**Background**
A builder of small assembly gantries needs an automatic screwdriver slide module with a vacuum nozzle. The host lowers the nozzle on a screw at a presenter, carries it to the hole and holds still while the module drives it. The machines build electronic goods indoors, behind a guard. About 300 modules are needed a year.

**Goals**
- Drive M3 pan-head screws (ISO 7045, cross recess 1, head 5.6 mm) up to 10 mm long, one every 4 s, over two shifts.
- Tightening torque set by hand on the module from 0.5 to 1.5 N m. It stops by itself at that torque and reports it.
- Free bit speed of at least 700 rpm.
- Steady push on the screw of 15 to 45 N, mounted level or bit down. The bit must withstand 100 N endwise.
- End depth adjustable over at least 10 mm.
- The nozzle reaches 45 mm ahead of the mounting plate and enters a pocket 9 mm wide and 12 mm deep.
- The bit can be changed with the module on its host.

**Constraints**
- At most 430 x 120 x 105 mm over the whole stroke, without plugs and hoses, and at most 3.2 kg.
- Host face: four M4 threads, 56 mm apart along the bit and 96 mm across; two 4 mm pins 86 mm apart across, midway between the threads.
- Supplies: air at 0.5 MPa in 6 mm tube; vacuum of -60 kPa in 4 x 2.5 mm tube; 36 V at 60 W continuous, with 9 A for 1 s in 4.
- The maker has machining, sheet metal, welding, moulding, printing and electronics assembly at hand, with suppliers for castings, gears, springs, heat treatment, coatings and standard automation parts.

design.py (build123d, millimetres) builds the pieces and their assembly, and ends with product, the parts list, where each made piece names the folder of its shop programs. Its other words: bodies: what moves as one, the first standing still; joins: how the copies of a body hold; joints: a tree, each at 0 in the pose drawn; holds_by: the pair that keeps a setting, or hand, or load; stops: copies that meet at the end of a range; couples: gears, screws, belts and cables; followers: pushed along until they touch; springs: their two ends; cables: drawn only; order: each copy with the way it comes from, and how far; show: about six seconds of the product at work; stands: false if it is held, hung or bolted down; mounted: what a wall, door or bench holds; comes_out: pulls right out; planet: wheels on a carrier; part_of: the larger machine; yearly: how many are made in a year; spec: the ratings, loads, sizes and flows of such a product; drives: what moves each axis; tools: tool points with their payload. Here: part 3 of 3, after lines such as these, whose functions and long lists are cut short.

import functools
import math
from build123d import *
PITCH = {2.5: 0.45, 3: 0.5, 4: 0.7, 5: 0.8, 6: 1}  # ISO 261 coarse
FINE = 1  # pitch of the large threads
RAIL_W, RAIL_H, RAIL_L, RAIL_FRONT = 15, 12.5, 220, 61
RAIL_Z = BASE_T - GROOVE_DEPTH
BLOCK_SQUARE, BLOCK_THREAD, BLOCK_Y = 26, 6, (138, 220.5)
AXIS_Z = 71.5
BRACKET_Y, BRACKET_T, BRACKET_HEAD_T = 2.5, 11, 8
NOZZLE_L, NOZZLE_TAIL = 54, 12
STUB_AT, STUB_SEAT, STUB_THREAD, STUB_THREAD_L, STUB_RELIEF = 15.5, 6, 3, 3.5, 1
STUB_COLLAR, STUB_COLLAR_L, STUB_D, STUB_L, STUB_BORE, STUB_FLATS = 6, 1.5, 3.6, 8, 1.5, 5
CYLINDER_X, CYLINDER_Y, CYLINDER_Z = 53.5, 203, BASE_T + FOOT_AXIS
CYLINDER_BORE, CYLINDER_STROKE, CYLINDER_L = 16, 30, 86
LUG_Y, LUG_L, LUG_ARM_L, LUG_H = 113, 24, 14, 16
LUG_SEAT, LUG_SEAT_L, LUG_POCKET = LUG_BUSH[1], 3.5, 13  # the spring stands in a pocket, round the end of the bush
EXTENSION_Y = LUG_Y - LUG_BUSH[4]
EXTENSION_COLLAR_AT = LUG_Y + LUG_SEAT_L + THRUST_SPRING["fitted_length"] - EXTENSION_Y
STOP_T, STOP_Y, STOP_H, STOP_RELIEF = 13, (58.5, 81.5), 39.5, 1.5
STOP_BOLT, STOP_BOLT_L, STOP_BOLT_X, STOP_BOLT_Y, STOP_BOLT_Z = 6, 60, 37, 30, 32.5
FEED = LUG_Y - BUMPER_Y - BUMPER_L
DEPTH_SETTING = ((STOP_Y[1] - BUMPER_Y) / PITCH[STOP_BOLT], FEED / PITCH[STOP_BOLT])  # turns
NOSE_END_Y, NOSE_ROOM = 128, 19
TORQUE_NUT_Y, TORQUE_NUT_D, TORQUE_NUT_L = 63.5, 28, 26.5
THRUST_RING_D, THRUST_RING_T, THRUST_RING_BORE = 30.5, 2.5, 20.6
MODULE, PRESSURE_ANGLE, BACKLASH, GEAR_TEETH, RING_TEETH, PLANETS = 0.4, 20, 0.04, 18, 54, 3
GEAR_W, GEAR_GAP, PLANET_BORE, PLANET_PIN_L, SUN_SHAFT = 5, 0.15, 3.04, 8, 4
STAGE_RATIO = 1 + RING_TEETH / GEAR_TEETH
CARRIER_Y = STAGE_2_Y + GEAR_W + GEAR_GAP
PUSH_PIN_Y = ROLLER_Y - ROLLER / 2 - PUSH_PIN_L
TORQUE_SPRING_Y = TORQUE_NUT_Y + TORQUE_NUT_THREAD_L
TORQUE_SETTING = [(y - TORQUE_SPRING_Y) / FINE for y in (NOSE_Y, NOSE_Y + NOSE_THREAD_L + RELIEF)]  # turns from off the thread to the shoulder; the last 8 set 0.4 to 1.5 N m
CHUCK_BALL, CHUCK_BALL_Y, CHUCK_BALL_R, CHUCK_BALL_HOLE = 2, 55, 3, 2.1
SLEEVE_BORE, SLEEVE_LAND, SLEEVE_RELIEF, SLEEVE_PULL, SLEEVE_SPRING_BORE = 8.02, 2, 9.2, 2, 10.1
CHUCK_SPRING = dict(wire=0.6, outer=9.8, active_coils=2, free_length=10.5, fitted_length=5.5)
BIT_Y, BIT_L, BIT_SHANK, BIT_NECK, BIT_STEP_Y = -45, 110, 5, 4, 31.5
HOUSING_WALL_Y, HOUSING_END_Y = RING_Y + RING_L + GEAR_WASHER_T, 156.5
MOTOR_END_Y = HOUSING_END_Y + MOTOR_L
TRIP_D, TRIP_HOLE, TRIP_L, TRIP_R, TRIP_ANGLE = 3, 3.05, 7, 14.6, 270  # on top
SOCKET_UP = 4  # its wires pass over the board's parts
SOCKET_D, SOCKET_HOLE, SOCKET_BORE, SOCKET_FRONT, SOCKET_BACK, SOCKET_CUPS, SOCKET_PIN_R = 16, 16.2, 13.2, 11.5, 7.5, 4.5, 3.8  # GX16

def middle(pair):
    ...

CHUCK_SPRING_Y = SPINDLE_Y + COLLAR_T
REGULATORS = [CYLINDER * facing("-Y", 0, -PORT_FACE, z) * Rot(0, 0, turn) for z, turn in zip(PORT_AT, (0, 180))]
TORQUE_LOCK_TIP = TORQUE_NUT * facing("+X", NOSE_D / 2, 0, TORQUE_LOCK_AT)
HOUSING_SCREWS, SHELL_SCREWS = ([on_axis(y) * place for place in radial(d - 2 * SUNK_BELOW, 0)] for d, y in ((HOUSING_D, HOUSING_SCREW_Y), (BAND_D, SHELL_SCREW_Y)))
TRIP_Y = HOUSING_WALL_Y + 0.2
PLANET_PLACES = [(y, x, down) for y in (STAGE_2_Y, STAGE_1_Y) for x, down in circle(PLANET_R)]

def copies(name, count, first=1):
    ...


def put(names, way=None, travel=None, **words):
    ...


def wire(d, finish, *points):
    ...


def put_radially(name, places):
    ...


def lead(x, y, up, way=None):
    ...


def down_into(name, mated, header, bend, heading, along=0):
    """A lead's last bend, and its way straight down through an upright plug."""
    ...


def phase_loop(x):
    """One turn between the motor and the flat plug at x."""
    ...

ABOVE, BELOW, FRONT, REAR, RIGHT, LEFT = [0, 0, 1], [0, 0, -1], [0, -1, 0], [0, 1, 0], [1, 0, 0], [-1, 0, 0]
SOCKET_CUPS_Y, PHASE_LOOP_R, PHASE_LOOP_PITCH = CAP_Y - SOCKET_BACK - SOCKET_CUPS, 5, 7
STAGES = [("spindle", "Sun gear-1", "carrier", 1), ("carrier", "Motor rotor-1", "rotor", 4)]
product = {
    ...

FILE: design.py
    "joints": [
        # The feed's range is that of the stop bolt as drawn; each turn of the depth setting takes 1 off it
        {"name": "feed", "type": "slide", "on": "frame", "moves": "carriage", "at": [0, middle(BLOCK_Y), RAIL_Z + RAIL_H], "axis": FRONT, "range": [0, FEED]},
        {"name": "stroke", "type": "slide", "on": "frame", "moves": "piston rod", "at": [CYLINDER_X, CYLINDER_Y, CYLINDER_Z], "axis": FRONT, "range": [0, CYLINDER_STROKE]},
        {"name": "spindle", "type": "hinge", "on": "carriage", "moves": "spindle", "at": [0, NOSE_END_Y, AXIS_Z], "axis": FRONT},
        {"name": "carrier", "type": "hinge", "on": "carriage", "moves": "carrier", "at": [0, CARRIER_Y, AXIS_Z], "axis": FRONT},
        {"name": "rotor", "type": "hinge", "on": "carriage", "moves": "rotor", "at": [0, HOUSING_END_Y, AXIS_Z], "axis": FRONT},
        *[{"name": f"planet {k + 1}", "type": "hinge", "on": STAGES[k // PLANETS][0], "moves": f"planet {k + 1}", "at": [x, y + GEAR_W / 2, AXIS_Z - down], "axis": FRONT} for k, (y, x, down) in enumerate(PLANET_PLACES)],
        {"name": "torque setting", "type": "screw", "on": "carriage", "moves": "torque nut", "at": [0, TORQUE_NUT_Y, AXIS_Z], "axis": REAR, "pitch": FINE, "range": [360 * turns for turns in TORQUE_SETTING],
         "holds_by": ["Torque lock tip-1", "Nose housing-1"], "comes_out": True},
        # Each lock screw is slackened for its setting, and the regulators' needles are set by hand too; they are drawn as set
        {"name": "depth setting", "type": "screw", "on": "frame", "moves": "stop bolt", "at": [STOP_BOLT_X, middle(STOP_Y), STOP_BOLT_Z], "axis": REAR, "pitch": PITCH[STOP_BOLT],
         "range": [360 * turns for turns in DEPTH_SETTING], "holds_by": ["Stop lock tip-1", "Stop bolt-1"]},
        {"name": "bit release", "type": "slide", "on": "spindle", "moves": "chuck sleeve", "at": [0, CHUCK_BALL_Y, AXIS_Z], "axis": FRONT, "range": [0, SLEEVE_PULL]},
    ],
    "stops": [
        {"joint": "feed", "at": FEED, "between": ["Drive lug-1", "Stop bumper-1"]},
        {"joint": "stroke", "at": 0, "between": ["Cylinder rod-1", "Cylinder body-1"]},
        {"joint": "stroke", "at": CYLINDER_STROKE, "between": ["Cylinder rod-1", "Cylinder body-1"]},
        {"joint": "torque setting", "at": 360 * TORQUE_SETTING[1], "between": ["Torque nut-1", "Nose housing-1"]},
        {"joint": "depth setting", "at": 360 * DEPTH_SETTING[0], "between": ["Stop bumper-1", "Stop block-1"]},
        {"joint": "depth setting", "at": 360 * DEPTH_SETTING[1], "between": ["Stop bumper-1", "Drive lug-1"]},
        {"joint": "bit release", "at": 0, "between": ["Chuck sleeve-1", "Spindle-1"]},
        {"joint": "bit release", "at": SLEEVE_PULL, "between": ["Chuck sleeve-1", "Chuck collar-1"]},
    ],
    "couples": [
        *[{"follows": f"planet {first + k}", "drive": carrier, "ratio": -RING_TEETH / GEAR_TEETH, "between": [f"Planet gear-{first + k}", "Ring gear-1"], "planet": True} for carrier, _, _, first in STAGES for k in range(PLANETS)],
        *[{"follows": shaft, "drive": carrier, "ratio": STAGE_RATIO, "between": [sun, f"Planet gear-{first}"], "planet": True} for carrier, sun, shaft, first in STAGES],
    ],
    "followers": [{"joint": "feed", "between": ["Lug bush-1", "Pull washer-1"], "toward": 1}],
    "springs": [
        {"copy": "Thrust spring-1", "from": ["carriage", [CYLINDER_X, LUG_Y + LUG_SEAT_L, CYLINDER_Z]], "to": ["piston rod", [CYLINDER_X, EXTENSION_Y + EXTENSION_COLLAR_AT, CYLINDER_Z]]},
        {"copy": "Torque spring-1", "from": ["torque nut", [0, TORQUE_SPRING_Y, AXIS_Z]], "to": ["carriage", [0, PUSH_PIN_Y - THRUST_RING_T, AXIS_Z]]},
        {"copy": "Chuck spring-1", "from": ["spindle", [0, CHUCK_SPRING_Y, AXIS_Z]], "to": ["chuck sleeve", [0, CHUCK_SPRING_Y + CHUCK_SPRING["fitted_length"], AXIS_Z]]},
    ],
    # The stroke gives 100 N out and 86 N back at 0.5 MPa; the spring passes on 12 to 26 N of it. The bit meets a screw after 4.8 of feed, so the spring gives 25.2 at most, of its 26,
    # at every depth setting that reaches a screw.
    # The spindle has the motor's 0.132 N m at 4.9 A x 16 x 0.86, and 800 rpm. The clutch at its tightest (72 N) slips at 1.5 N m greased (friction 0.1), and under that peak up to friction 0.14.
    "drives": [
        {"joint": "stroke", "by": ["Cylinder body-1", "Cylinder rod-1"], "rated": 86, "peak": 100, "speed": 200},
        {"joint": "spindle", "by": ["Motor stator-1", "Motor rotor-1"], "rated": 0.55, "peak": 1.8, "speed": 4800},
    ],
    "tools": [{"on": "Bit-1", "at": [0, BIT_Y, AXIS_Z], "payload_kg": 0.002}],
    # Air: 0.5 MPa from the host's 5/2 valve to the two regulators; vacuum of -60 kPa from its ejector, with its pressure switch, to the stub.
    # 36 V, 1.5 A rated and 4.9 A peak: from the separate controller (9 A), whose stop button cuts it, through the socket (5 A), the supply lead, J1 (two 3 A pins a pole) and the fuse (5 A) to the commutator U1 and the bridge Q1 to Q6.
    # 5 V, 25 mA: from regulator U2 to the latches U3, the motor's Hall sensors and the trip switch.
    # Motor, limited to 4.9 A: the bridge (35 A), J2 (5.5 A), three 0.5 mm2 wires. Hall sensors: J3, Hall lead. Trip switch: J4, trip lead.
    # A trip sets one latch, which reports it and brakes the motor, so that the clutch comes to rest in its next grooves; 0.2 s without a Hall edge sets the other, which cuts the drive. Both hold until START drops.
    # Start, reverse, turn count and trip: socket, signal lead, J5. No lead leaves the carriage.
    # No two plugs are alike: J1 is XH 4-way, J2 Pico-Lock 4-way, and J3, J4 and J5 are ZH with 5, 3 and 6 ways.
    # The supply lead has two 0.34 mm2 wires a pole, the flat signal lead 5 cores, the Hall lead 5 and the trip lead 3; each is drawn as one
    "cables": [
        wire(1.3, "red plastic", lead(-SOCKET_PIN_R, SOCKET_CUPS_Y, SOCKET_UP, FRONT), lead(-2.5, 295, 8.5, [0, -2, 1]), lead(-2.2, 289, 10.5, FRONT), lead(-6.4, 284.8, 10.7, LEFT), lead(-10.6, 289, 10.7),
             *down_into("supply", 9.8, 7, 4.3, REAR, 2.5)),
        wire(1.3, "black plastic", lead(0, SOCKET_CUPS_Y, SOCKET_UP, FRONT), lead(-0.5, 295, 8.5, [0, -2, 1]), lead(-0.4, 284, 10.5, FRONT), lead(-5.5, 278.9, 10.7, LEFT), lead(-10.6, 284, 10.7),
             *down_into("supply", 9.8, 7, 4.3, REAR, -2.5)),
        wire(1, "grey plastic", lead(SOCKET_PIN_R, SOCKET_CUPS_Y, SOCKET_UP, FRONT), lead(3, 295, 8.5, [0, -2, 1]), lead(2.8, 282, 9, FRONT), lead(7, 277.8, 8, [5, 0, -1]), lead(11.2, 282, 7.2),
             *down_into("signals", 5.6, 4.5, 5, REAR, -0.75)),
        *[wire(1.5, f"{colour} plastic", *phase_loop(x)) for colour, x in (("yellow", -3), ("green", 1), ("blue", 3))],
        wire(2, "grey plastic", lead(-8, MOTOR_END_Y, 7), lead(-5, 250, 12), *down_into("hall", 5.6, 4.5, 6.6, REAR)),
        wire(1.5, "grey plastic", lead(0, TRIP_Y + TRIP_L, TRIP_R), lead(0, MOTOR_END_Y, TRIP_R), *down_into("trip", 5.6, 4.5, 5.5, REAR)),
    ],
    "order": [
        put("Base plate-1"), put(copies("Bracket dowel", 2), ABOVE, 15),
        {"group": "bracket", "steps": [put("Nozzle bracket-1"), put("Nozzle key-1", FRONT, 10)]},
        put("@bracket", ABOVE, 15), put(copies("Bracket screw", 2), BELOW, 20),
        put("Rail-1", ABOVE, 20), put(copies("Rail screw", 4), ABOVE, 25),
        put("Guide block-1", REAR, 180), put("Guide block-2", REAR, 100),
        {"group": "carriage", "steps": [
            put("Carriage plate-1"), put(copies("Mount dowel", 2), ABOVE, 15), put("Driver mount-1", ABOVE, 15), put(copies("Mount screw", 4), BELOW, 25),
            put("Drive lug-1", BELOW, 20), put(copies("Lug screw", 2), ABOVE, 25), put("Lug bush-1", FRONT, 20)]},
        # The carriage is tightened on its blocks with a ground bar through the mount's bore and the nozzle bracket's; relieved above and below, the bar lines it up sideways only.
        put("@carriage", ABOVE, 40), put(copies("Block screw", 8), ABOVE, 25),
        {"group": "cylinder", "steps": [
            put(["Cylinder body-1", "Cylinder rod-1"]), put("Cylinder foot-1", FRONT, 50), put("Cylinder nut-1", FRONT, 45), put("Cylinder foot-2", REAR, 25),
            *[put([f"Regulator {part}-{k}" for part in ("stem", "body", "collar")], list(place.z_axis.direction), 15) for k, place in enumerate(REGULATORS, 1)],
            put("Rod lock nut-1", FRONT, 20), put("Rod extension-1", FRONT, 20), put("Thrust spring-1", FRONT, 50)]},
        # The feet's screws and the cylinder's nut are tightened with the rod run out through the lug's bush.
        put("@cylinder", path=[[0, 20, 0], [0, 0, 60]]), put(copies("Foot screw", 4), ABOVE, 20),
        put("Pull washer-1", FRONT, 10), put("Pull screw-1", FRONT, 20),
        {"group": "stop", "steps": [put("Stop block-1"), put("Stop bolt-1", FRONT, 40), put("Stop bumper-1", REAR, 15), put(["Stop lock screw-1", "Stop lock tip-1"], LEFT, 10)]},
        put("@stop", RIGHT, 20), put(copies("Stop block screw", 2), RIGHT, 25),
        {"group": "motor", "steps": [
            put("Gear housing-1"), put("Trip switch-1", REAR, 12), put(["Motor stator-1", "Motor rotor-1"], REAR, 20), put(copies("Motor screw", 3), FRONT, 45)]},
        {"group": "first stage", "steps": [put("Planet carrier-1"), put("Sun gear-1", FRONT, 15), put(copies("Planet pin", 3, 4), REAR, 12)]},
        {"group": "ring", "steps": [put("Ring gear-1"), put(copies("Trip magnet", 3), REAR, 6)]},
        {"group": "spindle", "steps": [
            put("Spindle-1"), put(copies("Planet pin", 3), REAR, 12), put("Drive pin-1", ABOVE, 15), put("Pilot bush-1", REAR, 12), put("Clutch cage-1", FRONT, 90),
            put(["Rear bearing inner ring-1", "Rear bearing outer ring-1"], FRONT, 80), put("Spindle circlip-1", FRONT, 75)]},
        {"group": "cap", "steps": [
            put("Rear cap-1"), put(["Socket shell-1", "Socket insert-1"], path=[[0, -13, 0], [0, 0, 35]]), put("Socket nut-1", REAR, 15),
            put("Driver board-1", path=[[0, -5, 0], [0, 0, 25]]), put(copies("Board screw", 4), ABOVE, 25)]},
        {"group": "driver", "steps": [
            # Each bearing is pressed by its inner ring, and slides into its seat.
            put("Nose housing-1"), put("@spindle", REAR, 95), put(copies("Cage screw", 3), REAR, 20), put(["Front bearing inner ring-1", "Front bearing outer ring-1"], FRONT, 25),
            put("Chuck ball-1", BELOW, 10), put("Chuck sleeve-1", FRONT, 15), put("Chuck spring-1", FRONT, 10), put("Chuck collar-1", FRONT, 6),
            # Nose down, the greased gears are stacked in the open, one at a time; the housing comes straight down while the spindle is turned to let the pinion in.
            put(copies("Clutch roller", 3), REAR, 15), put("@ring", REAR, 25), put(copies("Planet gear", 3), REAR, 20), put("@first stage", REAR, 22), put(copies("Planet gear", 3, 4), REAR, 10),
            put("Gear washer-1", REAR, 5), put("@motor", REAR, 35), *put_radially("Housing screw", HOUSING_SCREWS),
            # Nose up, the clutch is loaded last.
            put(copies("Push pin", 3), FRONT, 45), put("Thrust ring-1", FRONT, 60), put("Torque spring-1", FRONT, 55), put("Torque nut-1", FRONT, 50),
            put(["Torque lock screw-1", "Torque lock tip-1"], list(TORQUE_LOCK_TIP.z_axis.direction), 12),
            # The phases are plugged in as the cap's cradle nears the motor, the other leads from above; then the shell slides over all.
            put("@cap", REAR, 15), put("Driver shell-1", REAR, 190), *put_radially("Shell screw", SHELL_SCREWS), put(copies("Cap screw", 2), BELOW, 12),
            put("Bit-1", FRONT, 25, aside={"Chuck sleeve-1": [0, -SLEEVE_PULL, 0], "Chuck ball-1": [0, 0, -0.55]})]},

        {"group": "nozzle", "steps": [put("Nozzle-1"), put("Nozzle seal-1", REAR, 25), put("Guide bush-1", REAR, 20), put("Vacuum stub-1", RIGHT, 10)]},
        # The nozzle's nut is tightened last, with the carriage run forward, so that the bit centres the nozzle. To change the bit, undo the nut and draw nozzle and bit off together.
        put("@nozzle", FRONT, 55), put("Nozzle nut-1", REAR, 20),
        put("@driver", path=[[0, 155, 0], [0, 0, 60]]), put(copies("Driver screw", 4), REAR, 20),
    ],
    "show": [
        {"move": {"spindle": 180}, "seconds": 0.8},
        {"move": {"stroke": FEED, "spindle": 900}, "seconds": 1.6},
        {"move": {"stroke": CYLINDER_STROKE, "spindle": 1440}, "seconds": 1.2},
        {"move": {"stroke": 0}, "seconds": 2},
    ],
    "stands": False, "mounted": ["Base plate-1"], "part_of": "screw-driving gantry",  # whose guard keeps fingers from the slide and the bit
    "spec": {
        "grams": 2600,
        "volts": 36, "watts": 60,
        "loads": [{"on": "Bit-1", "newtons": 100, "way": REAR, "at": [0, BIT_Y, AXIS_Z]}, {"joint": "spindle", "newton_metres": 1.5}],
        "flows": [{"of": "air", "bar": -0.6, "in": [0, BRACKET_Y - NOZZLE_L + 1, AXIS_Z], "out": [STUB_SEAT + STUB_L - 1, BRACKET_Y - STUB_AT, AXIS_Z]}],
    },
}
